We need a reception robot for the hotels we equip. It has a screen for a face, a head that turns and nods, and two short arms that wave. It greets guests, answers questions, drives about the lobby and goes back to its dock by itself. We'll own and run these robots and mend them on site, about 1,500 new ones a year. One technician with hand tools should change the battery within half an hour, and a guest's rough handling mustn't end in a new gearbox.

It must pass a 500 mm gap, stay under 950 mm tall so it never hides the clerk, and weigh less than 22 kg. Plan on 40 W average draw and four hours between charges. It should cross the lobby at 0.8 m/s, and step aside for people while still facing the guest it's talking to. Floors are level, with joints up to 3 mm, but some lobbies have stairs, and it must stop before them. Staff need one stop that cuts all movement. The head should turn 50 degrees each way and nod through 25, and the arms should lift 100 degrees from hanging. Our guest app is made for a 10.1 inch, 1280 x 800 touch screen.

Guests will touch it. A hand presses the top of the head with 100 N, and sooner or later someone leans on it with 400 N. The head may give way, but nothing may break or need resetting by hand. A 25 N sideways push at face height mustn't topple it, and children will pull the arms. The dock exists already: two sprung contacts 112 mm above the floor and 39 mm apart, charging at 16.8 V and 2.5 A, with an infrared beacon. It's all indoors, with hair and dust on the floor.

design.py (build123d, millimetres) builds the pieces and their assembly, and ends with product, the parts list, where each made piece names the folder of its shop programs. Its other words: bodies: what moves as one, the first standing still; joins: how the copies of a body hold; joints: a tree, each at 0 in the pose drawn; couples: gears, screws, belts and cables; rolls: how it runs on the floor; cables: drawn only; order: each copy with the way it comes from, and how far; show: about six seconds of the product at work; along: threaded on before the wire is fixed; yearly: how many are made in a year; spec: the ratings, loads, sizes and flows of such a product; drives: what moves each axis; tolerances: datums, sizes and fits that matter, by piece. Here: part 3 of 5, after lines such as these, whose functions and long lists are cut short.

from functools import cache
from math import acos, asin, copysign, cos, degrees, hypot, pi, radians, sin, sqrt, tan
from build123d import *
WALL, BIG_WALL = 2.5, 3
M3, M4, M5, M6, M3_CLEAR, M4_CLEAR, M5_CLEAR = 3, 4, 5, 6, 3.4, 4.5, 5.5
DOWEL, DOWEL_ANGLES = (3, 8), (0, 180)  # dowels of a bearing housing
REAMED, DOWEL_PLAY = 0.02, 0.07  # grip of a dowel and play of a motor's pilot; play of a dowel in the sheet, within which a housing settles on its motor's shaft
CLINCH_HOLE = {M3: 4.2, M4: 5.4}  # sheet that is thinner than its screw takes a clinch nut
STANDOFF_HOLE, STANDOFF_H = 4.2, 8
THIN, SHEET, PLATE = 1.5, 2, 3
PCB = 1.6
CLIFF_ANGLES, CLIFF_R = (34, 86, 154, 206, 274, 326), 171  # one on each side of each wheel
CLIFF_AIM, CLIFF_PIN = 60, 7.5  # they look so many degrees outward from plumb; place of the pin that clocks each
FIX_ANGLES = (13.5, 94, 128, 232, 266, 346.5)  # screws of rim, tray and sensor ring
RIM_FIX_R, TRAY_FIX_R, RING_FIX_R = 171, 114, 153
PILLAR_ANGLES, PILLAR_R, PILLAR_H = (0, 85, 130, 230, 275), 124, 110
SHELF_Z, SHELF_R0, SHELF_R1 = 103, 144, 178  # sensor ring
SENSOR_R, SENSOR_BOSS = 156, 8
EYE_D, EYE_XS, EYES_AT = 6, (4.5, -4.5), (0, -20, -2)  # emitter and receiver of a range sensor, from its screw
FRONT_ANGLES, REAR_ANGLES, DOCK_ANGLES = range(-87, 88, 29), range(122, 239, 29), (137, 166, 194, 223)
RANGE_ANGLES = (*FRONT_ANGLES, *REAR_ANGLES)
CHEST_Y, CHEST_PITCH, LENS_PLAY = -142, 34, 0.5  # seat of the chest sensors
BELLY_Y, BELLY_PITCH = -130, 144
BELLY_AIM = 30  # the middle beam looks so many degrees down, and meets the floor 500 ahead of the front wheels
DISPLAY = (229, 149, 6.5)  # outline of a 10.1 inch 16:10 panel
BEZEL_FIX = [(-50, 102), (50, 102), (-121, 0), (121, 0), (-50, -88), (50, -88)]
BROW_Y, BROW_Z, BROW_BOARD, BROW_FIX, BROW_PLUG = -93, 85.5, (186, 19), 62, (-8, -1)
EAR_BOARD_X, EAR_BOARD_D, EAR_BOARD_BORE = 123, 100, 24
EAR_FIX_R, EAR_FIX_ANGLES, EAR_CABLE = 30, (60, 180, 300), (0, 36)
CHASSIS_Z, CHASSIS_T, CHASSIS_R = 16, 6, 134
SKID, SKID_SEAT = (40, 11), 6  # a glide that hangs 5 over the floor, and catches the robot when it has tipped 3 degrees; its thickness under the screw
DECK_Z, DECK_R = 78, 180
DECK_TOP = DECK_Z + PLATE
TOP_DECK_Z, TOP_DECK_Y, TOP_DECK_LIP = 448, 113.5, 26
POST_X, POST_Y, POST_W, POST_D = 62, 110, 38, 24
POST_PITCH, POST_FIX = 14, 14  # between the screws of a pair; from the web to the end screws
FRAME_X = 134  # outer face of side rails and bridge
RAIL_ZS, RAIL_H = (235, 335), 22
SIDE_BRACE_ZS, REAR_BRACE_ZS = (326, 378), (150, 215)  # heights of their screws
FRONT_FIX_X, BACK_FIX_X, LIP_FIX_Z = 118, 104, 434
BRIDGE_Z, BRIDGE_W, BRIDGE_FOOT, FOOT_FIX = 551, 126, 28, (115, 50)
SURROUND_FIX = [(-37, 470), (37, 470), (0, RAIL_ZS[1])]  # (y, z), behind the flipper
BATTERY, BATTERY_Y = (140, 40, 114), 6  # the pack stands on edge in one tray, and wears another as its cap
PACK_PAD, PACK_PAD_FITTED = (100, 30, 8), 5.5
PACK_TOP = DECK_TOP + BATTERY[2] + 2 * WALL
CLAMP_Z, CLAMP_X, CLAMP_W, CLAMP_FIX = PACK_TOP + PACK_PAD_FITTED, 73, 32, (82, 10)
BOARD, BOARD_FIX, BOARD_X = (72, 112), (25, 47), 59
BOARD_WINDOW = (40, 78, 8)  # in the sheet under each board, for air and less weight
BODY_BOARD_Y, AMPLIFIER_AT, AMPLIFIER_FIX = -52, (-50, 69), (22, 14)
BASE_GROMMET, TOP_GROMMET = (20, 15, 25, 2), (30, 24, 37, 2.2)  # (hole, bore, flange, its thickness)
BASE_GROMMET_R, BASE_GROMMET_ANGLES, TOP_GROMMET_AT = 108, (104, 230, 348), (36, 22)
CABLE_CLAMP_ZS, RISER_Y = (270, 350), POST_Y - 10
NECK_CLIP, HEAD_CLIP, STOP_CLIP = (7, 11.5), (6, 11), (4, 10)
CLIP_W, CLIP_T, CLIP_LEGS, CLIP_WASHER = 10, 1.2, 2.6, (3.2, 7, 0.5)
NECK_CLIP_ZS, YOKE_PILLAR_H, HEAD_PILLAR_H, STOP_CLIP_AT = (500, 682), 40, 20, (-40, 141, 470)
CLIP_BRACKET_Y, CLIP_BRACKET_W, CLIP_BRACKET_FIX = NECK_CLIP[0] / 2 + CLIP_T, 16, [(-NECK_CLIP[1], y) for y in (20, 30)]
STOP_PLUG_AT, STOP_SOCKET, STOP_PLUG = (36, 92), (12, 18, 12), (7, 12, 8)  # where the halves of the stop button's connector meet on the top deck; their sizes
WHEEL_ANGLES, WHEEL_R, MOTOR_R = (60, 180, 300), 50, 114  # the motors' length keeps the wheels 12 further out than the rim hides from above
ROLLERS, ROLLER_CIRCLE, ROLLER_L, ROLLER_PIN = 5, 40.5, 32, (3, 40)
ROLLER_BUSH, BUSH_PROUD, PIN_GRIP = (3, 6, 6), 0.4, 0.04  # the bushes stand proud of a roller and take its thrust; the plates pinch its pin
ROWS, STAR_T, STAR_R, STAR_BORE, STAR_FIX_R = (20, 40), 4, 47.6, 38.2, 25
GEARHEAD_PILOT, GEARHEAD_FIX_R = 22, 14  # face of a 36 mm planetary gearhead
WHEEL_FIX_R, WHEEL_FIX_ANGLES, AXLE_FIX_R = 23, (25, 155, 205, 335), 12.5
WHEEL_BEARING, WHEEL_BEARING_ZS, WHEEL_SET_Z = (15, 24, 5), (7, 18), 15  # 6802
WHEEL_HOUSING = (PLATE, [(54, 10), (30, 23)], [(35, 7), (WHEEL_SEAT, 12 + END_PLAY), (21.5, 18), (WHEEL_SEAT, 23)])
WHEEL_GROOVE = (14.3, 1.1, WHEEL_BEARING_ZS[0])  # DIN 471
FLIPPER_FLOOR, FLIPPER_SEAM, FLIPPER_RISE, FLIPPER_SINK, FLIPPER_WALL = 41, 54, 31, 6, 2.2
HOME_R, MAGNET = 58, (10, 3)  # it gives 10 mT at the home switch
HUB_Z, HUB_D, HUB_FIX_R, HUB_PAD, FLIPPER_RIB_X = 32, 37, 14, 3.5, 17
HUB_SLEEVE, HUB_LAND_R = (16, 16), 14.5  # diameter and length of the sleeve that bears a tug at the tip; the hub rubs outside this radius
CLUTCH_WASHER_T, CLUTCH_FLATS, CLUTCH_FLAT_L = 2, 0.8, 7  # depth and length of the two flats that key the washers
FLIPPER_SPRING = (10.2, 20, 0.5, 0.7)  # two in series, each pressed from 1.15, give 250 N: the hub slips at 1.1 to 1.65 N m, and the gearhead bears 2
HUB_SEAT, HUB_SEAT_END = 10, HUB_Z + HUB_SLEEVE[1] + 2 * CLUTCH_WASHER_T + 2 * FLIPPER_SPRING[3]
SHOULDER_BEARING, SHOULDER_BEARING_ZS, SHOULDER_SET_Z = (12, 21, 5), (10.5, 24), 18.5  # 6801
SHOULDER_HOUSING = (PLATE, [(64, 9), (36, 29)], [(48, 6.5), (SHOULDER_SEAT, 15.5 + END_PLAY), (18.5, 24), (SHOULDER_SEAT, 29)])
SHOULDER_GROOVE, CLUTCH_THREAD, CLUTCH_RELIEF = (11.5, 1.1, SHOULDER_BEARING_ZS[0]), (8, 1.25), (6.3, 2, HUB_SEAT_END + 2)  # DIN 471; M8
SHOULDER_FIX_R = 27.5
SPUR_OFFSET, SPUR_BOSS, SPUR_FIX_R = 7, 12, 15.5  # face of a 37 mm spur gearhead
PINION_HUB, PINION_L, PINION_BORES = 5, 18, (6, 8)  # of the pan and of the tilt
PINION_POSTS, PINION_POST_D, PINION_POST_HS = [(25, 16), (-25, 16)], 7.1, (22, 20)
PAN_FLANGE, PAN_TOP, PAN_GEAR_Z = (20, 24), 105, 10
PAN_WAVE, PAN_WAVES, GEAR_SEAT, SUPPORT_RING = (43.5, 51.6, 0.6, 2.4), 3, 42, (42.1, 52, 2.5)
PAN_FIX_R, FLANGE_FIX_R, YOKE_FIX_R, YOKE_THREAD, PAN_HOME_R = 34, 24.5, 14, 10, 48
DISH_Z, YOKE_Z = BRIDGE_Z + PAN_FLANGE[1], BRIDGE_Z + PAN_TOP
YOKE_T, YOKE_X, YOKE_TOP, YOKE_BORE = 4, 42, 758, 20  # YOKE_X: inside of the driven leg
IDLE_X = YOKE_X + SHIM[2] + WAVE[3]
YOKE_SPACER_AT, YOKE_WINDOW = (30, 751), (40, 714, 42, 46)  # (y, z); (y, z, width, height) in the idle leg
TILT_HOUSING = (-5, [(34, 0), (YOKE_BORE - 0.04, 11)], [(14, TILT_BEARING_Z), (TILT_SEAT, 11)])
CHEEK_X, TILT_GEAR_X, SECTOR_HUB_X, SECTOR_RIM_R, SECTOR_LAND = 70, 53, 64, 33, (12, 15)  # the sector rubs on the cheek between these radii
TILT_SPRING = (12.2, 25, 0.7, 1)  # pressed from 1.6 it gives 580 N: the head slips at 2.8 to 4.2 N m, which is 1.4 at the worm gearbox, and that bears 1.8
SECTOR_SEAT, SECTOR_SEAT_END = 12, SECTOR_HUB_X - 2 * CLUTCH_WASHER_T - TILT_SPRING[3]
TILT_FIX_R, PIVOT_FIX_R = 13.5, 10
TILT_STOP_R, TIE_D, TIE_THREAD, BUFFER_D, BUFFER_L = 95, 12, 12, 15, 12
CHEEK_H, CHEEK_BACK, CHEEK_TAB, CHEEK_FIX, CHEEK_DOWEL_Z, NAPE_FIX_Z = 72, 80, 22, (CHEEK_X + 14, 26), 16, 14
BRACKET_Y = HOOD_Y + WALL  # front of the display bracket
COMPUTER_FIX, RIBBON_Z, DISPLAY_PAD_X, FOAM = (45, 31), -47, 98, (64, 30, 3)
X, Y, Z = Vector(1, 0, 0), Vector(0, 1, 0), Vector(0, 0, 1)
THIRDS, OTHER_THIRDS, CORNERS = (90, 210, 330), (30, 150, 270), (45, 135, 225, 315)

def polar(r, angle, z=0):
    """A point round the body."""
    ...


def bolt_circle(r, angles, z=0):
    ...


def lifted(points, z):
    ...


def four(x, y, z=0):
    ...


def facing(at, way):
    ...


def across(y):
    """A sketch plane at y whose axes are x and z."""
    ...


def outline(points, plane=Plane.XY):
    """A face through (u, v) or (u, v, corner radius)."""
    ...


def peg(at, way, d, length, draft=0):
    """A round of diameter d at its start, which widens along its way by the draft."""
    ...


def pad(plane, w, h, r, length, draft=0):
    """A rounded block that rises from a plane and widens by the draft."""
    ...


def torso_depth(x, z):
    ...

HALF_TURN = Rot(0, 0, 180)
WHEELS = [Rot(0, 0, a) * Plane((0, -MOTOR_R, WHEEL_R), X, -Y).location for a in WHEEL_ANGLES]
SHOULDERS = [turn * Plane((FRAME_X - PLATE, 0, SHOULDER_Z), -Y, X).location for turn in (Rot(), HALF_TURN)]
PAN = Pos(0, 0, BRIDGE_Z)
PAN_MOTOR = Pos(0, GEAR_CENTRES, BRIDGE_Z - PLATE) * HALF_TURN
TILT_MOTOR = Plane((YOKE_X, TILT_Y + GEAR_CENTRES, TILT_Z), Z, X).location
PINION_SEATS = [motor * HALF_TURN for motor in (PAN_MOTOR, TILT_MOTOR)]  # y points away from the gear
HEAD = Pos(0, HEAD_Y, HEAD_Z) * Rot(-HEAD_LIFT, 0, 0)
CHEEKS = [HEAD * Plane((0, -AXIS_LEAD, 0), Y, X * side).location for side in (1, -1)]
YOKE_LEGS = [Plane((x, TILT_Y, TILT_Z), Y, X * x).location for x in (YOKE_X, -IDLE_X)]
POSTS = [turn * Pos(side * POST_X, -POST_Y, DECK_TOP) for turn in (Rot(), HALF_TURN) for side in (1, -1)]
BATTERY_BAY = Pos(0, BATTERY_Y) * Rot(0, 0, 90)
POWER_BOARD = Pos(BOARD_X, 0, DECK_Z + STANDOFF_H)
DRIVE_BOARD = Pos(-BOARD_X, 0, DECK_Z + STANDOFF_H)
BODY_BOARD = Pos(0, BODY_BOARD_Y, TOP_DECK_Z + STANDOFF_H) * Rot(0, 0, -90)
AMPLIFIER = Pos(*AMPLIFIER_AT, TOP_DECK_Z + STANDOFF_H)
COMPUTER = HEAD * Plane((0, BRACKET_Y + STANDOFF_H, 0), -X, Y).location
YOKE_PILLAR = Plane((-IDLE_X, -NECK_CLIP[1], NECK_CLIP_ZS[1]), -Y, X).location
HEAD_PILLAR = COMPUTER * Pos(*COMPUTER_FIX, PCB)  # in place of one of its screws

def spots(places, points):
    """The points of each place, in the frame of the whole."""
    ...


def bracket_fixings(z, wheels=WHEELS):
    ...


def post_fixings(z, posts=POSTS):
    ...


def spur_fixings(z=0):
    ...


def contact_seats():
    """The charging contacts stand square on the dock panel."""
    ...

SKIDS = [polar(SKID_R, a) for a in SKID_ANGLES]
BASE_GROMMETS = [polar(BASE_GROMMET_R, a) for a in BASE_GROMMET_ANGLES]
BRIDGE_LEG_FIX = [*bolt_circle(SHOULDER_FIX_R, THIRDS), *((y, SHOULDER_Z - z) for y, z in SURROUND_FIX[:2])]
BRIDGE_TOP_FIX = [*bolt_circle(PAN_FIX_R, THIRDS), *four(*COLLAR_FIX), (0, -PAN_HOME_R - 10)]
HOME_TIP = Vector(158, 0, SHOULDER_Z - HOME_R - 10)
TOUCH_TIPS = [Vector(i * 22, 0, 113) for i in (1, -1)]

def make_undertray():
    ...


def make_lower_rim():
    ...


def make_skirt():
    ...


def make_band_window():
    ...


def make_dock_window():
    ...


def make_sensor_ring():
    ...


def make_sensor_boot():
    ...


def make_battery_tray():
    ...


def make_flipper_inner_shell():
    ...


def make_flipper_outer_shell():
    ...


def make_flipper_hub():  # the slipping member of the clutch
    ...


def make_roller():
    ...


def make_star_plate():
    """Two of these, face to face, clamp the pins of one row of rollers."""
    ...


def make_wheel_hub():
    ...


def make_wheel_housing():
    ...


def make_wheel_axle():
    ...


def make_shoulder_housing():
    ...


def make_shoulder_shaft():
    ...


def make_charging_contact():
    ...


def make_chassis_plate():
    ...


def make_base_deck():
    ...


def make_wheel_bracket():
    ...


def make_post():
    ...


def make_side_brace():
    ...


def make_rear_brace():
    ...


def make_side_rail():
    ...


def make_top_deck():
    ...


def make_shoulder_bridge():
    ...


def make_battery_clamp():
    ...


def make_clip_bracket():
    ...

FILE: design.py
def clutch_washer(d, outside):
    with BuildPart() as washer:
        with BuildSketch():
            Circle(outside / 2)
        extrude(amount=CLUTCH_WASHER_T)
        with BuildSketch():
            Circle(d / 2 + 0.1)
            Rectangle(outside, d - 2 * CLUTCH_FLATS + 0.2, mode=Mode.INTERSECT)
        extrude(amount=CLUTCH_WASHER_T, mode=Mode.SUBTRACT)
    return washer.part


def make_clutch_washer():
    return clutch_washer(HUB_SEAT, FLIPPER_SPRING[1])


def make_tilt_washer():
    return clutch_washer(SECTOR_SEAT, TILT_SPRING[1] + 1)


def make_pan_washer():
    return clutch_washer(GEAR_SEAT, SUPPORT_RING[1])


def make_display_bracket():
    with BuildPart() as bracket:
        with BuildSketch(across(BRACKET_Y)) as blank:
            Rectangle(252, 30)
            Rectangle(2 * DISPLAY_PAD_X + FOAM[1] + 2, FOAM[0] + 8)
            Rectangle(136, 120)
            with Locations(*[(x, 7) for x, _ in BEZEL_FIX[:2]]):
                Rectangle(16, 199)
            fillet(blank.vertices(), 4)
            RectangleRounded(*BOARD_WINDOW, rotation=90, mode=Mode.SUBTRACT)
            with Locations((0, RIBBON_Z)):
                SlotOverall(50, 10, mode=Mode.SUBTRACT)  # way of the display's ribbon
            with Locations(*BEZEL_FIX):
                Circle(M3_CLEAR / 2 + 0.2, mode=Mode.SUBTRACT)
            with Locations(*four(*CHEEK_FIX)):
                Circle(M3 / 2, mode=Mode.SUBTRACT)
            with Locations(*four(CHEEK_FIX[0], CHEEK_DOWEL_Z)):
                Circle((DOWEL[0] - REAMED) / 2, mode=Mode.SUBTRACT)
            with Locations(*four(*COMPUTER_FIX)):
                Circle(STANDOFF_HOLE / 2, mode=Mode.SUBTRACT)
        extrude(amount=PLATE, dir=Y)
    return bracket.part


def foam_block(length, width, t):
    with BuildPart() as foam:
        with BuildSketch():
            RectangleRounded(length, width, 3)
        extrude(amount=t)
    return foam.part


def make_foam_pad():
    return foam_block(*FOAM)


def make_battery_pad():
    return foam_block(*PACK_PAD)


# ======== Circuit boards, bare
def control_board():
    with BuildPart() as board:
        with BuildSketch():
            RectangleRounded(*BOARD, 3)
        extrude(amount=PCB)
        with Locations(*four(*BOARD_FIX)):
            Hole(M3_CLEAR / 2)
    return board.part


def make_power_board():
    return control_board()


def make_motor_board():
    return control_board()


def make_body_board():
    return control_board()


def make_ear_board():
    with BuildPart() as board:
        with BuildSketch():
            Circle(EAR_BOARD_D / 2)
            Circle(EAR_BOARD_BORE / 2, mode=Mode.SUBTRACT)
        extrude(amount=PCB)
        with Locations(*bolt_circle(EAR_FIX_R, EAR_FIX_ANGLES)):
            Hole(M3_CLEAR / 2)
    return board.part


def make_brow_board():
    with BuildPart() as board:
        with BuildSketch():
            RectangleRounded(*BROW_BOARD, 6)
        extrude(amount=PCB)
        with Locations((BROW_FIX, 0), (-BROW_FIX, 0)):
            Hole(M3_CLEAR / 2)
    return board.part


# ======== Bought parts
UP, DOWN = (Align.CENTER, Align.CENTER, Align.MIN), (Align.CENTER, Align.CENTER, Align.MAX)
PAN_HEADS = {2.9: (5.5, 2.4), M3: (5.6, 2.4), M4: (8, 3.1)}
PLANETARY_L, SPUR_L = 104, 70.3  # behind the face


@cache
def make_screw(d, length):
    head, high = PAN_HEADS[d]
    tip = (0.3, 2.3) if d < M3 else (0.38 * d, 0.12 * d)
    with BuildPart() as screw:
        revolve(outline([(0, -length), (tip[0], -length), (d / 2, tip[1] - length), (d / 2, 0), (head / 2, 0), (head / 2, high, high / 2), (0, high)], Plane.XZ))
        with Locations(Z * high), PolarLocations(0, 2, angular_range=180):
            Box(0.95 * d, 0.25 * d, 0.7 * high, align=DOWN, mode=Mode.SUBTRACT)
    return screw.part


def make_cap_screw(d, length):
    with BuildPart() as screw:
        Cylinder(d / 2, length, align=DOWN)
        chamfer(screw.edges().sort_by(Axis.Z)[0], 0.12 * d)
        Cylinder(0.85 * d, d, align=UP)
        chamfer(screw.edges().sort_by(Axis.Z)[-1], 0.08 * d)
        with BuildSketch(Plane.XY.offset(d)):
            RegularPolygon(0.4 * d, 6, major_radius=False)
        extrude(amount=-0.55 * d, mode=Mode.SUBTRACT)
    return screw.part


def make_set_screw(d, length):
    with BuildPart() as screw:
        Cylinder(d / 2, length, align=DOWN)
        chamfer(screw.edges().sort_by(Axis.Z)[0], 0.12 * d)
        with BuildSketch():
            RegularPolygon(d / 4, 6, major_radius=False)
        extrude(amount=-0.39 * length, mode=Mode.SUBTRACT)
    return screw.part


def make_nut(d, flats, high, collar=0):
    with BuildPart() as nut:
        with BuildSketch():
            RegularPolygon(flats / 2, 6, major_radius=False)
        extrude(amount=high)
        if collar:
            with Locations(Z * high):
                Cone(0.47 * flats, 0.4 * flats, collar, align=UP)
        Hole(d / 2)
    return nut.part


def make_sleeve(bore, d, high):
    with BuildPart() as sleeve:
        Cylinder(d / 2, high, align=UP)
        if bore:
            Hole(bore / 2)
    return sleeve.part


def make_dowel(d, length):
    with BuildPart() as dowel:
        Cylinder(d / 2, length, align=UP)
        chamfer(dowel.edges().filter_by(GeomType.CIRCLE), 0.1 * d)
    return dowel.part


def make_disc_spring(bore, outside, t, high):
    with BuildPart() as spring:
        revolve(outline([(bore / 2, high - t), (outside / 2, 0), (outside / 2, t), (bore / 2, high)], Plane.XZ))
    return spring.part


def make_wave_washer(bore, outside, t, high):
    wave = (high + 0.2 - t) / 2
    rims = [Edge.make_spline([polar(d / 2, a + 90, wave + wave * cos(radians(3 * a))) for a in range(0, 360, 10)], periodic=True) for d in (bore, outside)]
    with BuildPart() as washer:
        extrude(Face.make_surface_from_curves(*rims), t, Z)
    return washer.part


@cache
def make_clinch_nut(d):
    body, high = {M3: (6.3, 1.5), M4: (7.9, 2)}[d]
    with BuildPart() as nut:
        Cylinder(body / 2, high, align=UP)
        Cylinder(CLINCH_HOLE[d] / 2, 0.9, align=DOWN)
        Hole(d / 2)
    return nut.part


def make_pillar(length):
    with BuildPart() as pillar:
        with BuildSketch():
            RegularPolygon(2.75, 6, major_radius=False)
        extrude(amount=length)
        Cylinder(M3 / 2, 6, align=DOWN)
        with Locations(Z * length):
            Hole(M3 / 2, 7)
    return pillar.part


def make_inner_ring(bore, outside, width):
    return make_sleeve(bore, bore + 0.32 * (outside - bore), width)


def make_outer_ring(bore, outside, width):
    with BuildPart() as race:
        Cylinder(outside / 2, width, align=UP)
        chamfer(race.edges().filter_by(GeomType.CIRCLE), 0.3)
        Hole((bore + 0.32 * (outside - bore)) / 2 + 0.05)
    return race.part


def make_circlip(groove_d, groove_w, _):
    wide = 1.2 + groove_d / 14
    with BuildPart() as clip:
        with BuildSketch():
            Circle(groove_d / 2 + wide)
            with Locations((2.2, groove_d / 2 + wide / 2), (-2.2, groove_d / 2 + wide / 2)):
                Circle(wide / 2 + 0.9)
                Circle(0.7, mode=Mode.SUBTRACT)
            Circle(groove_d / 2, mode=Mode.SUBTRACT)
            with Locations((0, groove_d / 2)):
                Rectangle(1, groove_d, mode=Mode.SUBTRACT)
        extrude(amount=0.1 - groove_w)
    return clip.part


def make_grommet(hole, bore, flange, t, panel):
    with BuildPart() as grommet:
        r, lip = hole / 2, flange / 2
        revolve(outline([(bore / 2, -t, 0.4), (lip, -t, 0.8), (lip, 0, 0.8), (r, 0), (r, panel), (lip, panel, 0.8), (lip, panel + t, 0.8), (bore / 2, panel + t, 0.4)], Plane.XZ))
    return grommet.part


def make_glide():
    r, high = SKID[0] / 2, SKID[1]
    with BuildPart() as glide:
        revolve(outline([(0, 0), (r, 0), (r, -high, 3), (0, -high)], Plane.XZ))
        with Locations(facing(Z * -high, -Z)):
            CounterBoreHole(M4_CLEAR / 2, 4.3, high - SKID_SEAT)
    return glide.part


def make_cable_clamp():
    with BuildPart() as clamp:
        Box(31.6, 10, 12.5, align=UP)
        with Locations(Z * (POST_Y - THIN - RISER_Y)):
            Box(29.4, 10, 5.2, mode=Mode.SUBTRACT)
    return clamp.part


def make_p_clip(d, reach):
    """Its screw stands on the origin, and its loop lies toward -x."""
    r, bend = (d + CLIP_T) / 2, 1 + CLIP_T / 2
    middle, upper = r + CLIP_T / 2, CLIP_LEGS - CLIP_T / 2
    fall = degrees(asin((middle - upper - bend) / (r + bend)))
    knee = (r + bend) * cos(radians(fall)) - reach
    with BuildPart() as clip:
        with BuildLine(Plane.XZ) as path:
            Line((CLIP_W / 2, CLIP_T / 2), (-reach, CLIP_T / 2))
            CenterArc((-reach, middle), r, -90, -270 - fall)
            CenterArc((knee, upper + bend), bend, 180 - fall, 90 + fall)
            Line((knee, upper), (CLIP_W / 2, upper))
        with BuildSketch(Plane((CLIP_W / 2, 0, CLIP_T / 2), Y, -X)):
            Rectangle(CLIP_W, CLIP_T)
        sweep(path=path.line)
        Hole(2.2, CLIP_LEGS)
        fillet(clip.edges().filter_by(Axis.Z).group_by(Axis.X)[-1], 0.4 * CLIP_W)
    return clip.part


def make_stop_socket():
    with BuildPart() as socket:
        Box(*STOP_SOCKET, align=(Align.CENTER, Align.MAX, Align.CENTER))
    return socket.part


def make_stop_plug():
    with BuildPart() as plug:
        Box(*STOP_PLUG, align=(Align.CENTER, Align.MIN, Align.CENTER))
        Box(3, 8, STOP_SOCKET[2] / 2, align=(Align.CENTER, Align.MIN, Align.MIN))  # latch
    return plug.part


def make_motor_shaft(d, flat, out, cut):
    with BuildPart() as shaft:
        with Locations(Z * out):
            Cylinder(d / 2, out + 5.9, align=DOWN)
        chamfer(shaft.edges().sort_by(Axis.Z)[-1], 0.4)
        with Locations((0, flat, out)):
            Box(d, d, cut, align=DOWN, mode=Mode.SUBTRACT)
    return shaft.part


def make_wheel_motor():
    with BuildPart() as motor:
        revolve(outline([(0, -PLANETARY_L), (16.1, -PLANETARY_L, 1), (16.1, -90), (17.9, -90, 1), (17.9, -34), (17.4, -33.5), (18, -33), (18, 0, 0.4),
                         (GEARHEAD_PILOT / 2, 0), (GEARHEAD_PILOT / 2, 2.5), (0, 2.5)], Plane.XZ))
        with Locations((17, 0, 7 - PLANETARY_L)):
            Box(8, 15, 5)  # six-way socket
        Hole(4.05, 6)
        with Locations(*bolt_circle(GEARHEAD_FIX_R, CORNERS)):
            Hole(M3 / 2, 7)
    return motor.part


def make_gear_motor():
    with BuildPart() as motor:
        with Locations((0, -SPUR_OFFSET)):
            Cylinder(18.5, 26.5, align=DOWN)
            Cylinder(17.25, 57.3, align=DOWN)
            Cylinder(16.25, 61.4, align=DOWN)  # encoder board
            Cylinder(7, SPUR_L, align=DOWN)
            with Locations((0, -11, -60)):
                Box(15, 6, 7, align=DOWN)  # six-way socket
        Cylinder(SPUR_BOSS / 2, 6, align=UP)
        Hole(3.03, 6)
        with Locations(*spur_fixings()):
            Hole(M3 / 2, 3)
    return motor.part


def make_battery():
    with BuildPart() as battery:
        Box(*BATTERY, align=UP)
        fillet(battery.edges(), 4)
    return battery.part


def make_rim_sensor(eyes):
    """It looks along -y, and is screwed down through the ear at its back."""
    with BuildPart() as sensor:
        with Locations((0, -12.5, -SENSOR_BOSS)):
            Box(18, 15, 12, align=UP)
            Box(10, 5, 16, align=UP)  # socket
        with Locations((0, -1)):
            Box(9, 10, 2, align=UP)
        Hole(1.6)
        add([peg(X * x + EYES_AT, -Y, EYE_D, 1.5) for x in eyes])
    return sensor.part


def make_cliff_sensor():
    """Its eyes look down and along -y from a slanted face."""
    aim = Vector(0, -sin(radians(CLIFF_AIM)), -cos(radians(CLIFF_AIM)))
    rise = 5 * tan(radians(CLIFF_AIM))
    with BuildPart() as sensor:
        extrude(outline([(7, 0), (-7, 0), (-7, rise - 28), (-2, -28), (7, -28)], Plane.YZ), 11, both=True)
        with Locations((0, 9, -8)):
            Box(10, 4, 5)  # socket
        add(peg(X * CLIFF_PIN, Z, 3.1, 2.5))
        Hole(M3 / 2, 6)
        with Locations(*[facing((x, -4.5, rise / 2 - 28), aim) for x in (5, -5)]):
            Hole(2.5, 1.5)
    return sensor.part


def module(width, depth, holes, blocks):
    """A small bought board on z = 0, with its chips and sockets as (x, y, width, depth, height); a negative height hangs below."""
    with BuildPart() as unit:
        with BuildSketch():
            RectangleRounded(width, depth, 2)
        extrude(amount=PCB)
        with Locations(*holes):
            Hole(1.6)
        for x, y, w, d, high in blocks:
            with Locations((x, y, high / 2 + PCB * (high > 0))):
                Box(w, d, abs(high))
    return unit.part


def make_chest_sensor(z, d):
    reach = PCB + torso_depth(0, z) + CHEST_Y
    with BuildPart() as sensor:
        add(module(CHEST_PITCH + 8, 24, [(CHEST_PITCH / 2, 0), (-CHEST_PITCH / 2, 0)], [(0, 0, 10, 5, -6)]))
        revolve(outline([(0, PCB), (d / 2, PCB), (d / 2, reach - 0.3), (d / 4, reach + 1.2, 10), (0, reach + 1.2)], Plane.XZ))
    return sensor.part


def make_belly_sensor():
    """Its heads end about 1 behind the window. The outer two look straight ahead, and the middle one down at the floor."""
    top, low, nose = 5.5, 0.5, PCB + 17.5
    with BuildPart() as sensor:
        add(module(BELLY_PITCH + 9, 16, [(BELLY_PITCH / 2, 0), (-BELLY_PITCH / 2, 0)], [(-42, 0, 16, 9, 15.5), (42, 0, 16, 9, 15.5), (20, 0, 10, 5, -6)]))
        extrude(outline([(low, PCB), (top, PCB), (top, nose), (low, nose - (top - low) * tan(radians(BELLY_AIM)))], Plane.YZ), 8, both=True)
    return sensor.part


def make_home_sensor():
    return module(9, 26, [(0, 0)], [(0, 10, 4, 3, 1.5), (0, -9.5, 7, 5, 3)])


def make_tilt_encoder():
    return module(32, 34, bolt_circle(TILT_FIX_R, OTHER_THIRDS), [(0, 0, 5, 4, 1.7), (0, 11, 9, 4, -5)])

def make_touch_sensor():
    return module(56, 30, [(p.X, 0) for p in TOUCH_TIPS], [(0, 0, 30, 24, 7), (0, -8, 8, 4, -4)])


def make_amplifier():
    return module(52, 36, four(*AMPLIFIER_FIX), [(0, 4, 18, 18, 10), *((x, -13, 8, 5, 7) for x in (-11, 0, 11))])


def make_computer():
    return module(100, 72, four(*COMPUTER_FIX), [*((x, y, 11, 5, 6) for x in (-30, -15, 0, 15, 30) for y in (31, -31)), (45, 0, 5, 11, 6), (-45, 0, 5, 11, 6)])


def make_heat_sink():
    with BuildPart() as sink:
        Box(50, 40, 2, align=UP)
        with GridLocations(6, 0, 9, 1):
            Box(1.4, 40, 12, align=UP)
    return sink.part


def make_display():
    with BuildPart() as display:
        Box(*DISPLAY, align=DOWN)
        fillet(display.edges().filter_by(Axis.Z), 2)
    return display.part


def make_camera():
    with BuildPart() as camera:
        Box(8.5, 8.5, 3.5, align=UP)
        Cylinder(3.5, 6.5, align=UP)
    return camera.part


def make_antenna():
    with BuildPart() as antenna:
        Box(36, 9, 0.5, align=UP)
    return antenna.part


def make_rocker_switch():
    with BuildPart() as switch:
        Box(19, 12.7, 11, align=DOWN)
        Box(21, 15, 2, align=UP)
        extrude(outline([(-8.3, 2), (8.3, 2), (8.3, 5), (-8.3, 3)], Plane.XZ), 5, both=True)
        for side in (1, -1):  # the catches that spring out behind the panel
            extrude(outline([(side * 9.5, -2.1), (side * 10.1, -2.1), (side * 9.5, -8)], Plane.XZ), 3, both=True)
        with Locations((3.5, 0), (-3.5, 0)):
            Box(0.8, 4.8, 17, align=DOWN)
    return switch.part


def make_jack():
    with BuildPart() as jack:
        Cylinder(5, 2, align=UP)
        Cylinder(4, 8, align=DOWN)
        Cylinder(3.25, 13, align=DOWN)
        Hole(2.8, 9)
        with Locations(Z * -9):
            Cylinder(1, 9, align=UP)
    return jack.part


def make_ring_terminal():
    with BuildPart() as terminal:
        with BuildSketch():
            Circle(4)
            with Locations((0, 6)):
                Rectangle(4, 12)
        extrude(amount=0.8)
        add(peg((0, 7, 2), Y, 3.6, 5))
        Hole(2.15)
    return terminal.part


# ---- The stop button, the worm gear motor, the loudspeaker and the flanged bushes, in their catalogue sizes
BUTTON_D, BUTTON_L, BUTTON_PANEL = 16, 9.5, 2  # threaded body, and the room between collar and nut as delivered
BUTTON_COLLAR, BUTTON_HEAD, BUTTON_NUT = (20, 5), (30, 14), (20, 4)  # (diameter, height)
BUTTON_RISE, BUTTON_DEEP = 27, 28  # from the panel's front to the head's top, and to the end of the contact blocks
BUTTON_BLOCK, BUTTON_TAB, BUTTON_TAB_PITCH = (8.8, 17.8), (2.8, 0.5, 6), 13.3


def make_button_body():
    with BuildPart() as body:
        Cylinder(BUTTON_COLLAR[0] / 2, BUTTON_COLLAR[1], align=UP)
        fillet(body.edges().group_by(Axis.Z)[-1], 1.2)
        Cylinder(BUTTON_D / 2, BUTTON_L, align=DOWN)
        Cylinder(0.42 * BUTTON_D, 2 * BUTTON_COLLAR[1], mode=Mode.SUBTRACT)  # the head's stem slides here
    return body.part


def make_button_head():
    with BuildPart() as head:
        with Locations(Z * BUTTON_RISE):
            Cylinder(BUTTON_HEAD[0] / 2, BUTTON_HEAD[1], align=DOWN)
        fillet(head.edges().group_by(Axis.Z)[-1], BUTTON_HEAD[1] / 2)
        fillet(head.edges().group_by(Axis.Z)[0], 1.5)
        add(peg(Z * (BUTTON_COLLAR[1] - 0.8), Z, 0.82 * BUTTON_D, BUTTON_HEAD[1]))
    return head.part


def make_button_nut():
    d, high = BUTTON_NUT
    with BuildPart() as nut:
        with Locations(Z * -BUTTON_PANEL):
            Cylinder(d / 2, high, align=DOWN)
        with PolarLocations(d / 2, 12):
            Hole(0.05 * d)
        Hole(BUTTON_D / 2)
    return nut.part


def make_button_contacts():
    width, length = BUTTON_BLOCK
    with BuildPart() as contacts:
        add(pad(Plane(Z * -BUTTON_L, X, -Z), BUTTON_COLLAR[0], BUTTON_COLLAR[0], 2, 6))
        with Locations(Z * -BUTTON_DEEP):
            with GridLocations(width, 0, 2, 1):
                Box(width - 0.3, length, BUTTON_DEEP - BUTTON_L, align=UP)
            with GridLocations(width, BUTTON_TAB_PITCH, 2, 2):
                Box(*BUTTON_TAB, align=DOWN)
    return contacts.part


WORM_BOX_L = 58  # gearbox length
WORM_BOX_W = 40  # gearbox width
WORM_BOX_H = 33  # gearbox height
WORM_END = 18  # from the shaft to the gearbox's far end
WORM_MOTOR = 31.5  # motor diameter
WORM_MOTOR_L = 52  # motor length
WORM_SHAFT = 8  # output shaft's diameter
WORM_OUT = 15  # shaft beyond the mounting face
WORM_FLAT = 7  # shaft across its flat
WORM_FLAT_L = 12  # length of the flat
WORM_BACK = 0  # shaft beyond the other side (0 = one shaft end)
WORM_BOSS = 13  # diameter of the bush round the shaft
WORM_BOSS_H = 1  # height of that bush
WORM_HX = 48  # fixing holes, along the gearbox
WORM_HY = 30  # fixing holes, across
WORM_SCREW = 4  # fixing thread, metric coarse
WORM_DEEP = 6  # depth of the thread


def make_worm_gearbox():
    mid = WORM_END - WORM_BOX_L / 2
    with BuildPart() as gearbox:
        with Locations((mid, 0, -WORM_BOX_H / 2)):
            Box(WORM_BOX_L, WORM_BOX_W, WORM_BOX_H)
        fillet(gearbox.edges().filter_by(Axis.Z), 3)
        with BuildSketch(Plane.XY.offset(-2)):
            with Locations((mid, 0)):
                RectangleRounded(WORM_BOX_L, WORM_BOX_W, 3)
                RectangleRounded(WORM_BOX_L - 0.8, WORM_BOX_W - 0.8, 2.6, mode=Mode.SUBTRACT)
        extrude(amount=-0.4, mode=Mode.SUBTRACT)  # the joint under the cover plate
        with Locations((0, 0, WORM_BOSS_H / 2)):
            Cylinder(WORM_BOSS / 2, WORM_BOSS_H)
        with Locations((0, 0, -WORM_BOX_H / 2)):
            Cylinder(WORM_SHAFT / 2 + 0.05, 2 * WORM_BOX_H, mode=Mode.SUBTRACT)
        with Locations(*[(mid + x * WORM_HX / 2, y * WORM_HY / 2, -WORM_DEEP / 2) for x in (-1, 1) for y in (-1, 1)]):
            Cylinder(WORM_SCREW / 2, WORM_DEEP, mode=Mode.SUBTRACT)
    return gearbox.part


def make_worm_motor():
    back = WORM_END - WORM_BOX_L - WORM_MOTOR_L
    with BuildPart() as motor:
        with Locations(Location((back + WORM_MOTOR_L / 2, 0, -WORM_BOX_H / 2), (0, 90, 0))):
            Cylinder(WORM_MOTOR / 2, WORM_MOTOR_L)
        fillet(motor.faces().sort_by(Axis.X)[0].edges(), 1.5)
        with Locations(Location((back - 1.2, 0, -WORM_BOX_H / 2), (0, 90, 0))):
            Cylinder(WORM_MOTOR * 0.2, 2.4)  # the rear bearing
    return motor.part


def make_worm_tags():
    back = WORM_END - WORM_BOX_L - WORM_MOTOR_L
    with BuildPart() as tags:
        with Locations((back - 4, WORM_MOTOR * 0.33, -WORM_BOX_H / 2), (back - 4, -WORM_MOTOR * 0.33, -WORM_BOX_H / 2)):
            Box(8, 0.5, 2.8)
            Cylinder(0.6, 3, rotation=(90, 0, 0), mode=Mode.SUBTRACT)
    return tags.part


def make_worm_shaft():
    with BuildPart() as shaft:
        with Locations((0, 0, (WORM_OUT - WORM_BOX_H - WORM_BACK) / 2)):
            Cylinder(WORM_SHAFT / 2, WORM_OUT + WORM_BOX_H + WORM_BACK)
        chamfer(shaft.edges().filter_by(GeomType.CIRCLE), 0.4)
        with Locations((WORM_FLAT, 0, WORM_OUT - WORM_FLAT_L / 2)):
            Box(WORM_SHAFT, WORM_SHAFT, WORM_FLAT_L, mode=Mode.SUBTRACT)
        if WORM_BACK:
            with Locations((WORM_FLAT, 0, WORM_FLAT_L / 2 - WORM_BOX_H - WORM_BACK)):
                Box(WORM_SHAFT, WORM_SHAFT, WORM_FLAT_L, mode=Mode.SUBTRACT)
    return shaft.part


DRIVER_W = 78  # frame's width, both ways
DRIVER_DEEP = 34  # depth behind the flange
DRIVER_CUT = 73  # cut-out
DRIVER_PITCH = 63  # between the screw holes, both ways
DRIVER_HOLE = 4  # screw hole
DRIVER_TRAY = 20  # basket depth
DRIVER_MAG = 50  # magnet diameter
DRIVER_MAG_T = 8  # magnet thickness
DRIVER_MAG_ID = 22  # magnet's hole
DRIVER_PLATE = 3  # thickness of each steel plate at the magnet


def make_driver_frame():
    a, b = DRIVER_CUT / 2 - 1.5, min(DRIVER_MAG / 2 + 3, DRIVER_CUT / 2 - 2)
    with BuildPart() as frame:
        with BuildSketch(Plane.XZ):  # 0.8 mm sheet, pressed to a bowl
            with BuildLine():
                Polyline((0, -DRIVER_TRAY), (b, -DRIVER_TRAY), (a + 0.9, 0), (a + 0.9, 0.8), (a, 0.8), (b - 0.9, -DRIVER_TRAY + 0.8), (0, -DRIVER_TRAY + 0.8), close=True)
            make_face()
        revolve(axis=Axis.Z)
        with PolarLocations((a + b) / 2, 4):
            with Locations((0, 0, -DRIVER_TRAY * 0.48)):
                Box(12, DRIVER_CUT * 0.42, DRIVER_TRAY * 0.5, mode=Mode.SUBTRACT)  # windows behind the cone
        with BuildSketch():
            with BuildSketch(mode=Mode.PRIVATE) as rounds:
                Circle(DRIVER_W / 2)
                with GridLocations(DRIVER_PITCH, DRIVER_PITCH, 2, 2):
                    Circle(DRIVER_HOLE)
            make_hull(rounds.sketch.edges())
            Circle(a, mode=Mode.SUBTRACT)
            with GridLocations(DRIVER_PITCH, DRIVER_PITCH, 2, 2):
                Circle(DRIVER_HOLE / 2, mode=Mode.SUBTRACT)
        extrude(amount=0.8)
        with Locations((0, 0, -DRIVER_TRAY), (0, 0, -DRIVER_TRAY - DRIVER_PLATE - DRIVER_MAG_T)):
            Cylinder(DRIVER_MAG / 2 - 1, DRIVER_PLATE, align=(Align.CENTER, Align.CENTER, Align.MAX))
        with Locations((0, 0, -DRIVER_TRAY)):
            Cylinder(DRIVER_MAG_ID / 2 - 2, DRIVER_DEEP - DRIVER_TRAY, align=(Align.CENTER, Align.CENTER, Align.MAX))  # the pole
    return frame.part


def make_driver_magnet():
    with BuildPart() as magnet:
        with Locations((0, 0, -DRIVER_TRAY - DRIVER_PLATE)):
            Cylinder(DRIVER_MAG / 2, DRIVER_MAG_T, align=(Align.CENTER, Align.CENTER, Align.MAX))
            Cylinder(DRIVER_MAG_ID / 2, DRIVER_MAG_T, align=(Align.CENTER, Align.CENTER, Align.MAX), mode=Mode.SUBTRACT)
        chamfer(magnet.edges().filter_by(GeomType.CIRCLE), 0.5)
    return magnet.part


def make_driver_cone():
    a, c, low, roll = DRIVER_CUT / 2 - 1.5, DRIVER_MAG_ID / 2 - 1.4, -DRIVER_TRAY + 2.5, 0.08 * DRIVER_W
    with BuildPart() as cone:
        with BuildSketch(Plane.XZ):  # edge, half-round roll, cone and dust cap: one curve drawn twice, 0.4 mm apart
            with BuildLine():
                for z in (0.8, 1.2):
                    Line((a + 1.5, z), (a - 0.5, z))
                    ThreePointArc((a - 0.5, z), (a - 0.5 - roll / 2, z + 0.35 * roll), (a - 0.5 - roll, z))
                    Line((a - 0.5 - roll, z), (c, low + z))
                    ThreePointArc((c, low + z), (c / 2, low + z + 0.26 * c), (0, low + z + 0.35 * c))
                Line((a + 1.5, 0.8), (a + 1.5, 1.2))
                Line((0, low + 0.35 * c + 0.8), (0, low + 0.35 * c + 1.2))
            make_face()
        revolve(axis=Axis.Z)
        with BuildSketch(Plane.XY.offset(0.8)):  # the card ring that holds the edge down
            Circle(DRIVER_W / 2 - 0.5)
            Circle(a + 0.5, mode=Mode.SUBTRACT)
            with GridLocations(DRIVER_PITCH, DRIVER_PITCH, 2, 2):
                Circle(DRIVER_HOLE, mode=Mode.SUBTRACT)
        extrude(amount=1.2)
    return cone.part


def make_driver_terminals():
    inner = DRIVER_MAG / 2 - 0.9
    long = min(DRIVER_CUT / 2 - 0.8, DRIVER_MAG / 2 + 8) - inner  # so that the tags pass the cut-out
    with BuildPart() as terminals:
        with Locations((0, -inner, -DRIVER_TRAY)):
            Box(10, 2.8, 1, align=(Align.CENTER, Align.MAX, Align.MAX))  # fibre board under the bowl's floor
        with Locations((-3, -inner, -DRIVER_TRAY - 1), (3, -inner, -DRIVER_TRAY - 1)):
            Box(2.4, long, 0.5, align=(Align.CENTER, Align.MAX, Align.MAX))
    return terminals.part


NECK_BUSH = (14, 16, 12, 22)  # bore, outside, length with the flange, and flange
BUSH_T = 1  # flange thickness
BUSH_CH = 0.8  # length of the lead-in outside


def make_flanged_bush(bore, outside, length, flange):
    with BuildPart() as bush:
        with Locations((0, 0, BUSH_T - length)):
            Cylinder(outside / 2, length, align=UP)
        chamfer(bush.edges().filter_by(GeomType.CIRCLE).sort_by(Axis.Z)[0], BUSH_CH, BUSH_CH * tan(radians(30)), reference=bush.faces().filter_by(GeomType.CYLINDER)[0])
        Cylinder(flange / 2, BUSH_T, align=UP)
        Hole(bore / 2)
        rims = bush.edges().filter_by(GeomType.CIRCLE)
        chamfer(rims.group_by(Axis.Z)[-1].sort_by(SortBy.RADIUS)[0], 0.3 * BUSH_T)
        fillet(rims.group_by(Axis.Z)[-1].sort_by(SortBy.RADIUS)[-1], 0.2 * BUSH_T)
    return bush.part


# ======== The assembly
def screws(d, length, points, way, under=0, places=(Location(),)):
    """Screws whose heads stand along way from the points, over what lies under them."""
    return [place * facing(Vector(p) + way * under, way) * make_screw(d, length) for place in places for p in points]


FLIP = Rot(0, 180, 0)
ROW_PLACES = [Pos(Z * z) * Rot(0, 0, turn) for z, turn in zip(ROWS, (180 / ROLLERS, 0))]
ROLLER_PLACES = [wheel * row * Rot(0, 0, 360 * k / ROLLERS) * Pos(0, -ROLLER_CIRCLE) * Rot(0, 90, 0) for wheel in WHEELS for row in ROW_PLACES for k in range(ROLLERS)]
PINIONS = [PINION_SEATS[0] * Pos(Z * (PLATE + PAN_GEAR_Z - PINION_HUB)), TILT_MOTOR * Pos(Z * (TILT_GEAR_X - YOKE_X - PINION_HUB))]
PINION_PLATES = [seat * Pos(Z * high) for seat, high in zip(PINION_SEATS, PINION_POST_HS)]
RIM_SEATS = {a: Rot(0, 0, a) * Pos(0, -SENSOR_R, SHELF_Z + WALL + SENSOR_BOSS) for a in (*RANGE_ANGLES, *DOCK_ANGLES)}
HOME_PILLAR, HOME_PILLAR_H = Pos(0, -PAN_HOME_R - 10, BRIDGE_Z), 15
FLIPPER_HOMES = [turn * Plane(HOME_TIP - X * PCB, Y, X).location for turn in (Rot(), HALF_TURN)]
TILT_ENCODER = YOKE_LEGS[1] * Pos(Z * (TILT_HOUSING[0] - PCB))
FORWARD = Rot(90, 0, 0)
CHEEK_OUT = CHEEK_X + PLATE
TILT_STOPS = [cheek * Pos(X * TILT_STOP_R) for cheek in CHEEKS]
SPACER_ENDS = [facing((x, *YOKE_SPACER_AT), X * x) for x in (YOKE_X, -IDLE_X)]
CLUTCH_SPRINGS = [Pos(Z * (HUB_SEAT_END - CLUTCH_WASHER_T - FLIPPER_SPRING[3])) * side for side in (FLIP, Rot())]
PADS = [HEAD * Pos(side * DISPLAY_PAD_X, BRACKET_Y) * FORWARD * Rot(0, 0, 90) for side in (1, -1)]
CLIP_SEATS = [Plane((-NECK_CLIP[1], CLIP_BRACKET_Y, NECK_CLIP_ZS[0]), -X, -Y).location, YOKE_PILLAR * Pos(Z * YOKE_PILLAR_H), HEAD_PILLAR * Pos(Z * HEAD_PILLAR_H),
              Plane(STOP_CLIP_AT, -X, -Y).location]
STOP_CONNECTOR = Pos(*STOP_PLUG_AT, TOP_DECK_Z + PLATE + STOP_SOCKET[2] / 2)


def nut_seats():
    """Each clinch nut as (thread, sheet, place, the way its body points, the open side of the sheet)."""
    for n, wheel in enumerate(WHEELS, 1):
        for way in (Z, -Z):
            for p in bracket_fixings(WHEEL_R - way.Z * (DECK_Z - WHEEL_R - PLATE), [wheel]):
                yield M4, f"Wheel bracket-{n}", p, way, polar(-40, WHEEL_ANGLES[n - 1])
    for n, post in enumerate(POSTS, 1):
        x, y, _ = post.position
        sheet, inward, opening = f"Frame post-{n}", X * -copysign(1, x), Y * -copysign(1, y)
        for z, way in ((DECK_TOP + THIN, Z), (TOP_DECK_Z - THIN, -Z)):
            yield from ((M4, sheet, p, way, opening * 30) for p in post_fixings(z, [post]))
        yield from ((M4, sheet, Vector(x, y, z) + opening * POST_FIX - inward * (POST_W / 2 - THIN), inward, opening * 30) for z in SIDE_BRACE_ZS)
        yield from ((M4, sheet, Vector(x, y - THIN, z), opening, opening * 30) for z in REAR_BRACE_ZS if y > 0)
        yield from ((M3, sheet, Vector(x + i * POST_PITCH / 2, y, z) + opening * THIN, opening, opening * 30) for z in RAIL_ZS for i in (1, -1))
    for side, rails in ((1, (1, 2)), (-1, (3, 4))):
        yield from ((M3, f"Side rail-{n}", Vector(side * BACK_FIX_X, POST_Y, z), -Y, Z * 30) for n, z in zip(rails, RAIL_ZS))
        yield M3, f"Side rail-{rails[1]}", Vector(side * (FRAME_X - SHEET), *SURROUND_FIX[2]), X * -side, Z * 30
        yield M3, "Top deck-1", Vector(side * BACK_FIX_X, TOP_DECK_Y - PLATE, LIP_FIX_Z), -Y, Z * -30
    for d, points, way in ((M3, spots(SHOULDERS[:1], BRIDGE_LEG_FIX), -X), (M3, spots(SHOULDERS[1:], BRIDGE_LEG_FIX), X),
                           (M3, spots([PAN * Pos(Z * -PLATE)], BRIDGE_TOP_FIX), -Z), (M4, four(*FOOT_FIX, TOP_DECK_Z + 2 * PLATE), Z)):
        yield from ((d, "Shoulder bridge-1", p, way, Z * -110 if way == -Z else Y * -160) for p in points)


CLINCH_NUTS = {d: [seat for size, *seat in nut_seats() if size == d] for d in CLINCH_HOLE}

if __name__ == "__main__":
    def at(places, piece, *shifts):
        return [place * Pos(shift) * piece for place in places for shift in shifts or [(0, 0, 0)]]

    standoff = make_sleeve(M3, STANDOFF_HOLE, STANDOFF_H)
    assembly = Compound(children=[
        Pos(Z * CHASSIS_Z) * make_chassis_plate(),  # Chassis plate-1
        *at([Pos(Z * CHASSIS_Z)], make_glide(), *SKIDS),  # Skid
        *screws(M4, 12, [p + Z * CHASSIS_Z for p in SKIDS], -Z, SKID_SEAT),  # Skid screw
        Pos(Z * DECK_Z) * make_base_deck(),  # Base deck-1
        *at(WHEELS, make_wheel_bracket()),  # Wheel bracket
        *screws(M4, 12, bracket_fixings(CHASSIS_Z), -Z),  # Chassis screw
        *screws(M4, 8, bracket_fixings(DECK_TOP), Z),  # Deck screw
        *at(WHEELS, make_wheel_motor()),  # Wheel motor
        *at(WHEELS, make_motor_shaft(8, 7, 20, 15)),  # Wheel motor shaft
        *screws(M3, 8, bolt_circle(GEARHEAD_FIX_R, CORNERS), Z, PLATE, WHEELS),  # Wheel motor screw
        *at(WHEELS, make_wheel_housing()),  # Wheel bearing housing
        *at(WHEELS, make_dowel(*DOWEL), *bolt_circle(WHEEL_FIX_R, DOWEL_ANGLES)),  # Housing dowel
        *at(SHOULDERS, make_dowel(*DOWEL), *bolt_circle(SHOULDER_FIX_R, DOWEL_ANGLES)),  # Housing dowel
        *screws(M3, 10, bolt_circle(WHEEL_FIX_R, WHEEL_FIX_ANGLES), Z, WHEEL_HOUSING[1][0][1], WHEELS),  # Wheel housing screw
        *at(WHEELS, make_outer_ring(*WHEEL_BEARING), *(Z * z for z in WHEEL_BEARING_ZS)),  # Wheel bearing outer ring
        *at(WHEELS, make_inner_ring(*WHEEL_BEARING), *(Z * z for z in WHEEL_BEARING_ZS)),  # Wheel bearing inner ring
        *at(WHEELS, make_wheel_axle()),  # Wheel axle
        *at(WHEELS, make_circlip(*WHEEL_GROOVE), Z * WHEEL_GROOVE[2]),  # Axle circlip
        *at([wheel * facing((0, 3, WHEEL_SET_Z), Y) for wheel in WHEELS], make_set_screw(M4, 5), Z * 5),  # Axle set screw
        *at(WHEELS, make_wheel_hub(), Z * sum(ROWS) / 2),  # Omni wheel hub
        *screws(M3, 6, bolt_circle(AXLE_FIX_R, THIRDS), Z, sum(ROWS) / 2 + 1.5, WHEELS),  # Hub screw
        *at([wheel * row * side for wheel in WHEELS for row in ROW_PLACES for side in (FLIP, Rot())], make_star_plate()),  # Star plate
        *[s for wheel in WHEELS for row, way in zip(ROW_PLACES, (-Z, Z)) for s in screws(2.9, 16, bolt_circle(STAR_FIX_R, range(90, 450, 360 // ROLLERS)), way, STAR_T, [wheel * row])],  # Star plate screw
        *at(ROLLER_PLACES, make_roller()),  # Omni roller
        *at([place * side for place in ROLLER_PLACES for side in (FLIP, Rot())], make_sleeve(*ROLLER_BUSH), Z * (ROLLER_L / 2 + BUSH_PROUD - ROLLER_BUSH[2])),  # Roller bush
        *at(ROLLER_PLACES, make_dowel(*ROLLER_PIN), Z * -ROLLER_PIN[1] / 2),  # Roller pin
        *at([Pos(Z * DECK_Z)], make_grommet(*BASE_GROMMET, PLATE), *BASE_GROMMETS),  # Base grommet
        *at([Rot(0, 0, a) for a in CLIFF_ANGLES], make_cliff_sensor(), (0, -CLIFF_R, DECK_Z)),  # Cliff sensor
        *screws(M3, 8, [polar(CLIFF_R, a, DECK_TOP) for a in CLIFF_ANGLES], Z),  # Cliff sensor screw
        *at([BATTERY_BAY * Pos(Z * DECK_TOP), BATTERY_BAY * Pos(Z * PACK_TOP) * FLIP], make_battery_tray()),  # Battery tray
        BATTERY_BAY * Pos(Z * (DECK_TOP + WALL)) * make_battery(),  # Battery-1
        BATTERY_BAY * Pos(Z * (CLAMP_Z - PACK_PAD[2])) * make_battery_pad(),  # Battery pad-1
        *at(PADS, make_foam_pad()),  # Foam pad
        BATTERY_BAY * make_battery_clamp(),  # Battery clamp-1
        *screws(M3, 5, four(*CLAMP_FIX, DECK_TOP), Z, THIN, [BATTERY_BAY]),  # Clamp screw
        *at([POWER_BOARD, DRIVE_BOARD, BODY_BOARD], standoff, *four(*BOARD_FIX, -STANDOFF_H)),  # Board standoff
        *at([AMPLIFIER], standoff, *four(*AMPLIFIER_FIX, -STANDOFF_H)),  # Board standoff
        *at([COMPUTER], standoff, *four(*COMPUTER_FIX, -STANDOFF_H)),  # Board standoff
        POWER_BOARD * make_power_board(),  # Power board-1
        DRIVE_BOARD * make_motor_board(),  # Motor board-1
        BODY_BOARD * make_body_board(),  # Body board-1
        *screws(M3, 6, four(*BOARD_FIX), Z, PCB, [POWER_BOARD, DRIVE_BOARD, BODY_BOARD]),  # Board screw
        *screws(M3, 6, four(*AMPLIFIER_FIX), Z, PCB, [AMPLIFIER]),  # Board screw
        *screws(M3, 6, [p for p in four(*COMPUTER_FIX) if p != Vector(COMPUTER_FIX)], Z, PCB, [COMPUTER]),  # Board screw
        make_sensor_ring(),  # Sensor ring-1
        *screws(M3, 6, [polar(RING_FIX_R, a, DECK_TOP) for a in FIX_ANGLES], Z, WALL),  # Ring screw
        *at([RIM_SEATS[a] for a in RANGE_ANGLES], make_rim_sensor(EYE_XS)),  # Range sensor
        *at([RIM_SEATS[a] * Pos(EYES_AT) * FORWARD for a in RANGE_ANGLES], make_sensor_boot()),  # Sensor boot
        *at([RIM_SEATS[a] for a in DOCK_ANGLES], make_rim_sensor((0,))),  # Dock receiver
        *screws(2.9, 9.5, [Z * 2], Z, 0, RIM_SEATS.values()),  # Rim sensor screw
        make_lower_rim(),  # Lower rim-1
        *screws(M3, 6, [polar(RIM_FIX_R, a, DECK_Z) for a in FIX_ANGLES], -Z, WALL),  # Rim screw
        make_undertray(),  # Undertray-1
        *screws(M3, 6, [polar(TRAY_FIX_R, a, CHASSIS_Z) for a in FIX_ANGLES], -Z, WALL),  # Undertray screw
        make_skirt(),  # Skirt-1
        make_band_window(),  # Band window-1
        make_dock_window(),  # Dock window-1
        *at(contact_seats(), make_charging_contact()),  # Charging contact
        *at([seat * FLIP for seat in contact_seats()], make_ring_terminal(), Z * (BIG_WALL + 2.02)),  # Ring terminal
        *at([seat * FLIP for seat in contact_seats()], make_nut(M4, 7, 2), Z * (BIG_WALL + 0.02), Z * (BIG_WALL + 2.82)),  # Contact nut
        *at([Pos(polar(PILLAR_R, a, DECK_TOP)) for a in PILLAR_ANGLES], make_pillar(PILLAR_H)),  # Skirt standoff
        *screws(M3, 8, [polar(PILLAR_R, a, DECK_TOP + PILLAR_H) for a in PILLAR_ANGLES], Z, WALL),  # Skirt screw
        *at(POSTS, make_post()),  # Frame post
        *[facing(p, way) * make_clinch_nut(M3) for _, p, way, _ in CLINCH_NUTS[M3]],  # Clinch nut M3
        *[facing(p, way) * make_clinch_nut(M4) for _, p, way, _ in CLINCH_NUTS[M4]],  # Clinch nut M4
        *at([turn * Plane((POST_X + POST_W / 2, 0, sum(SIDE_BRACE_ZS) / 2), Y, X).location for turn in (Rot(), HALF_TURN)], make_side_brace()),  # Side brace
        Plane((0, POST_Y, sum(REAR_BRACE_ZS) / 2), X, Y).location * make_rear_brace(),  # Rear brace-1
        *screws(M4, 6, [(POST_X + POST_W / 2, i * (POST_Y - POST_FIX), z) for z in SIDE_BRACE_ZS for i in (1, -1)], X, SHEET, [Rot(), HALF_TURN]),  # Brace screw
        *screws(M4, 6, [(i * POST_X, POST_Y, z) for z in REAR_BRACE_ZS for i in (1, -1)], Y, SHEET),  # Brace screw
        *at([Pos(POST_X, POST_Y - THIN, z) * FORWARD for z in CABLE_CLAMP_ZS], make_cable_clamp()),  # Cable clamp
        *screws(M4, 8, post_fixings(DECK_Z), -Z),  # Post screw
        *screws(M4, 8, post_fixings(TOP_DECK_Z), Z, PLATE),  # Post screw
        *at([Pos(Z * z) * side for side in (Rot(), FLIP) for z in RAIL_ZS], make_side_rail()),  # Side rail
        *screws(M3, 6, [(i * POST_PITCH / 2, 0, z - DECK_TOP) for z in RAIL_ZS for i in (1, -1)], -Y, SHEET, POSTS),  # Rail screw
        make_top_deck(),  # Top deck-1
        Pos(*TOP_GROMMET_AT, TOP_DECK_Z) * make_grommet(*TOP_GROMMET, PLATE),  # Top grommet-1
        AMPLIFIER * make_amplifier(),  # Amplifier-1
        make_clip_bracket(),  # Clip bracket-1
        *screws(M3, 8, lifted(CLIP_BRACKET_FIX, TOP_DECK_Z), Z, 2 * PLATE),  # Clip bracket screw
        YOKE_PILLAR * make_pillar(YOKE_PILLAR_H),  # Yoke clip standoff-1
        HEAD_PILLAR * make_pillar(HEAD_PILLAR_H),  # Head clip standoff-1
        *at(CLIP_SEATS[:2], make_p_clip(*NECK_CLIP)),  # Neck cable clip
        CLIP_SEATS[2] * make_p_clip(*HEAD_CLIP),  # Head cable clip-1
        CLIP_SEATS[3] * make_p_clip(*STOP_CLIP),  # Stop lead clip-1
        *at(CLIP_SEATS, make_sleeve(*CLIP_WASHER), Z * CLIP_LEGS),  # Clip washer
        *screws(M3, 8, [Z * CLIP_LEGS], Z, CLIP_WASHER[2], CLIP_SEATS[:3]),  # Clip screw
        *screws(2.9, 9.5, [Z * CLIP_LEGS], Z, CLIP_WASHER[2], CLIP_SEATS[3:]),  # Shell clip screw
        STOP_CONNECTOR * make_stop_socket(),  # Stop lead socket-1
        STOP_CONNECTOR * make_stop_plug(),  # Stop lead plug-1
        make_shoulder_bridge(),  # Shoulder bridge-1
        *screws(M4, 8, four(*FOOT_FIX, TOP_DECK_Z), -Z),  # Bridge screw
        *at([*SHOULDERS, PAN_MOTOR], make_gear_motor()),  # Gear motor
        *at([*SHOULDERS, PAN_MOTOR * HALF_TURN], make_motor_shaft(6, 5.5, 21, 12)),  # Gear motor shaft
        *at([*SHOULDERS, PAN_MOTOR], make_sleeve(3.2, 7, 0.5), *spur_fixings(PLATE)),  # Gear motor washer
        *screws(M3, 6, spur_fixings(PLATE), Z, 0.5, [*SHOULDERS, PAN_MOTOR]),  # Gear motor screw
        *at(SHOULDERS, make_shoulder_housing()),  # Shoulder bearing housing
        *screws(M3, 12, bolt_circle(SHOULDER_FIX_R, THIRDS), Z, SHOULDER_HOUSING[1][0][1], SHOULDERS),  # Shoulder housing screw
        *at(SHOULDERS, make_outer_ring(*SHOULDER_BEARING), *(Z * z for z in SHOULDER_BEARING_ZS)),  # Shoulder bearing outer ring
        *at(SHOULDERS, make_inner_ring(*SHOULDER_BEARING), *(Z * z for z in SHOULDER_BEARING_ZS)),  # Shoulder bearing inner ring
        *at(SHOULDERS, make_shoulder_shaft()),  # Shoulder shaft
        *at(SHOULDERS, make_circlip(*SHOULDER_GROOVE), Z * SHOULDER_GROOVE[2]),  # Shoulder circlip
        *at([shoulder * facing((0, 2.5, SHOULDER_SET_Z), Y) for shoulder in SHOULDERS], make_set_screw(M3, 4), Z * 4),  # Set screw
        *at([pinion * facing((0, flat, PINION_HUB / 2), Y) for pinion, flat in zip(PINIONS, (2.5, WORM_FLAT - WORM_SHAFT / 2))], make_set_screw(M3, 4), Z * 4),  # Set screw
        *at(SHOULDERS, make_flipper_hub()),  # Flipper hub
        *at(SHOULDERS, make_clutch_washer(), Z * (HUB_Z + HUB_SLEEVE[1]), Z * (HUB_SEAT_END - CLUTCH_WASHER_T)),  # Clutch washer
        *at([shoulder * place for shoulder in SHOULDERS for place in CLUTCH_SPRINGS], make_disc_spring(*FLIPPER_SPRING)),  # Clutch disc spring
        *at(SHOULDERS, make_nut(CLUTCH_THREAD[0], 13, 6.8, 2.4), Z * HUB_SEAT_END),  # Clutch nut
        *at(SHOULDERS, make_flipper_inner_shell()),  # Flipper inner shell
        *at(SHOULDERS, make_flipper_outer_shell()),  # Flipper outer shell

        *screws(2.9, 9.5, bolt_circle(HUB_FIX_R, THIRDS, FLIPPER_FLOOR), Z, HUB_PAD, SHOULDERS),  # Flipper screw
        *at([*(s * Pos(0, HOME_R, FLIPPER_FLOOR + WALL) for s in SHOULDERS), Pos(0, -PAN_HOME_R, DISH_Z - MAGNET[1])], make_sleeve(0, *MAGNET)),  # Sensor magnet
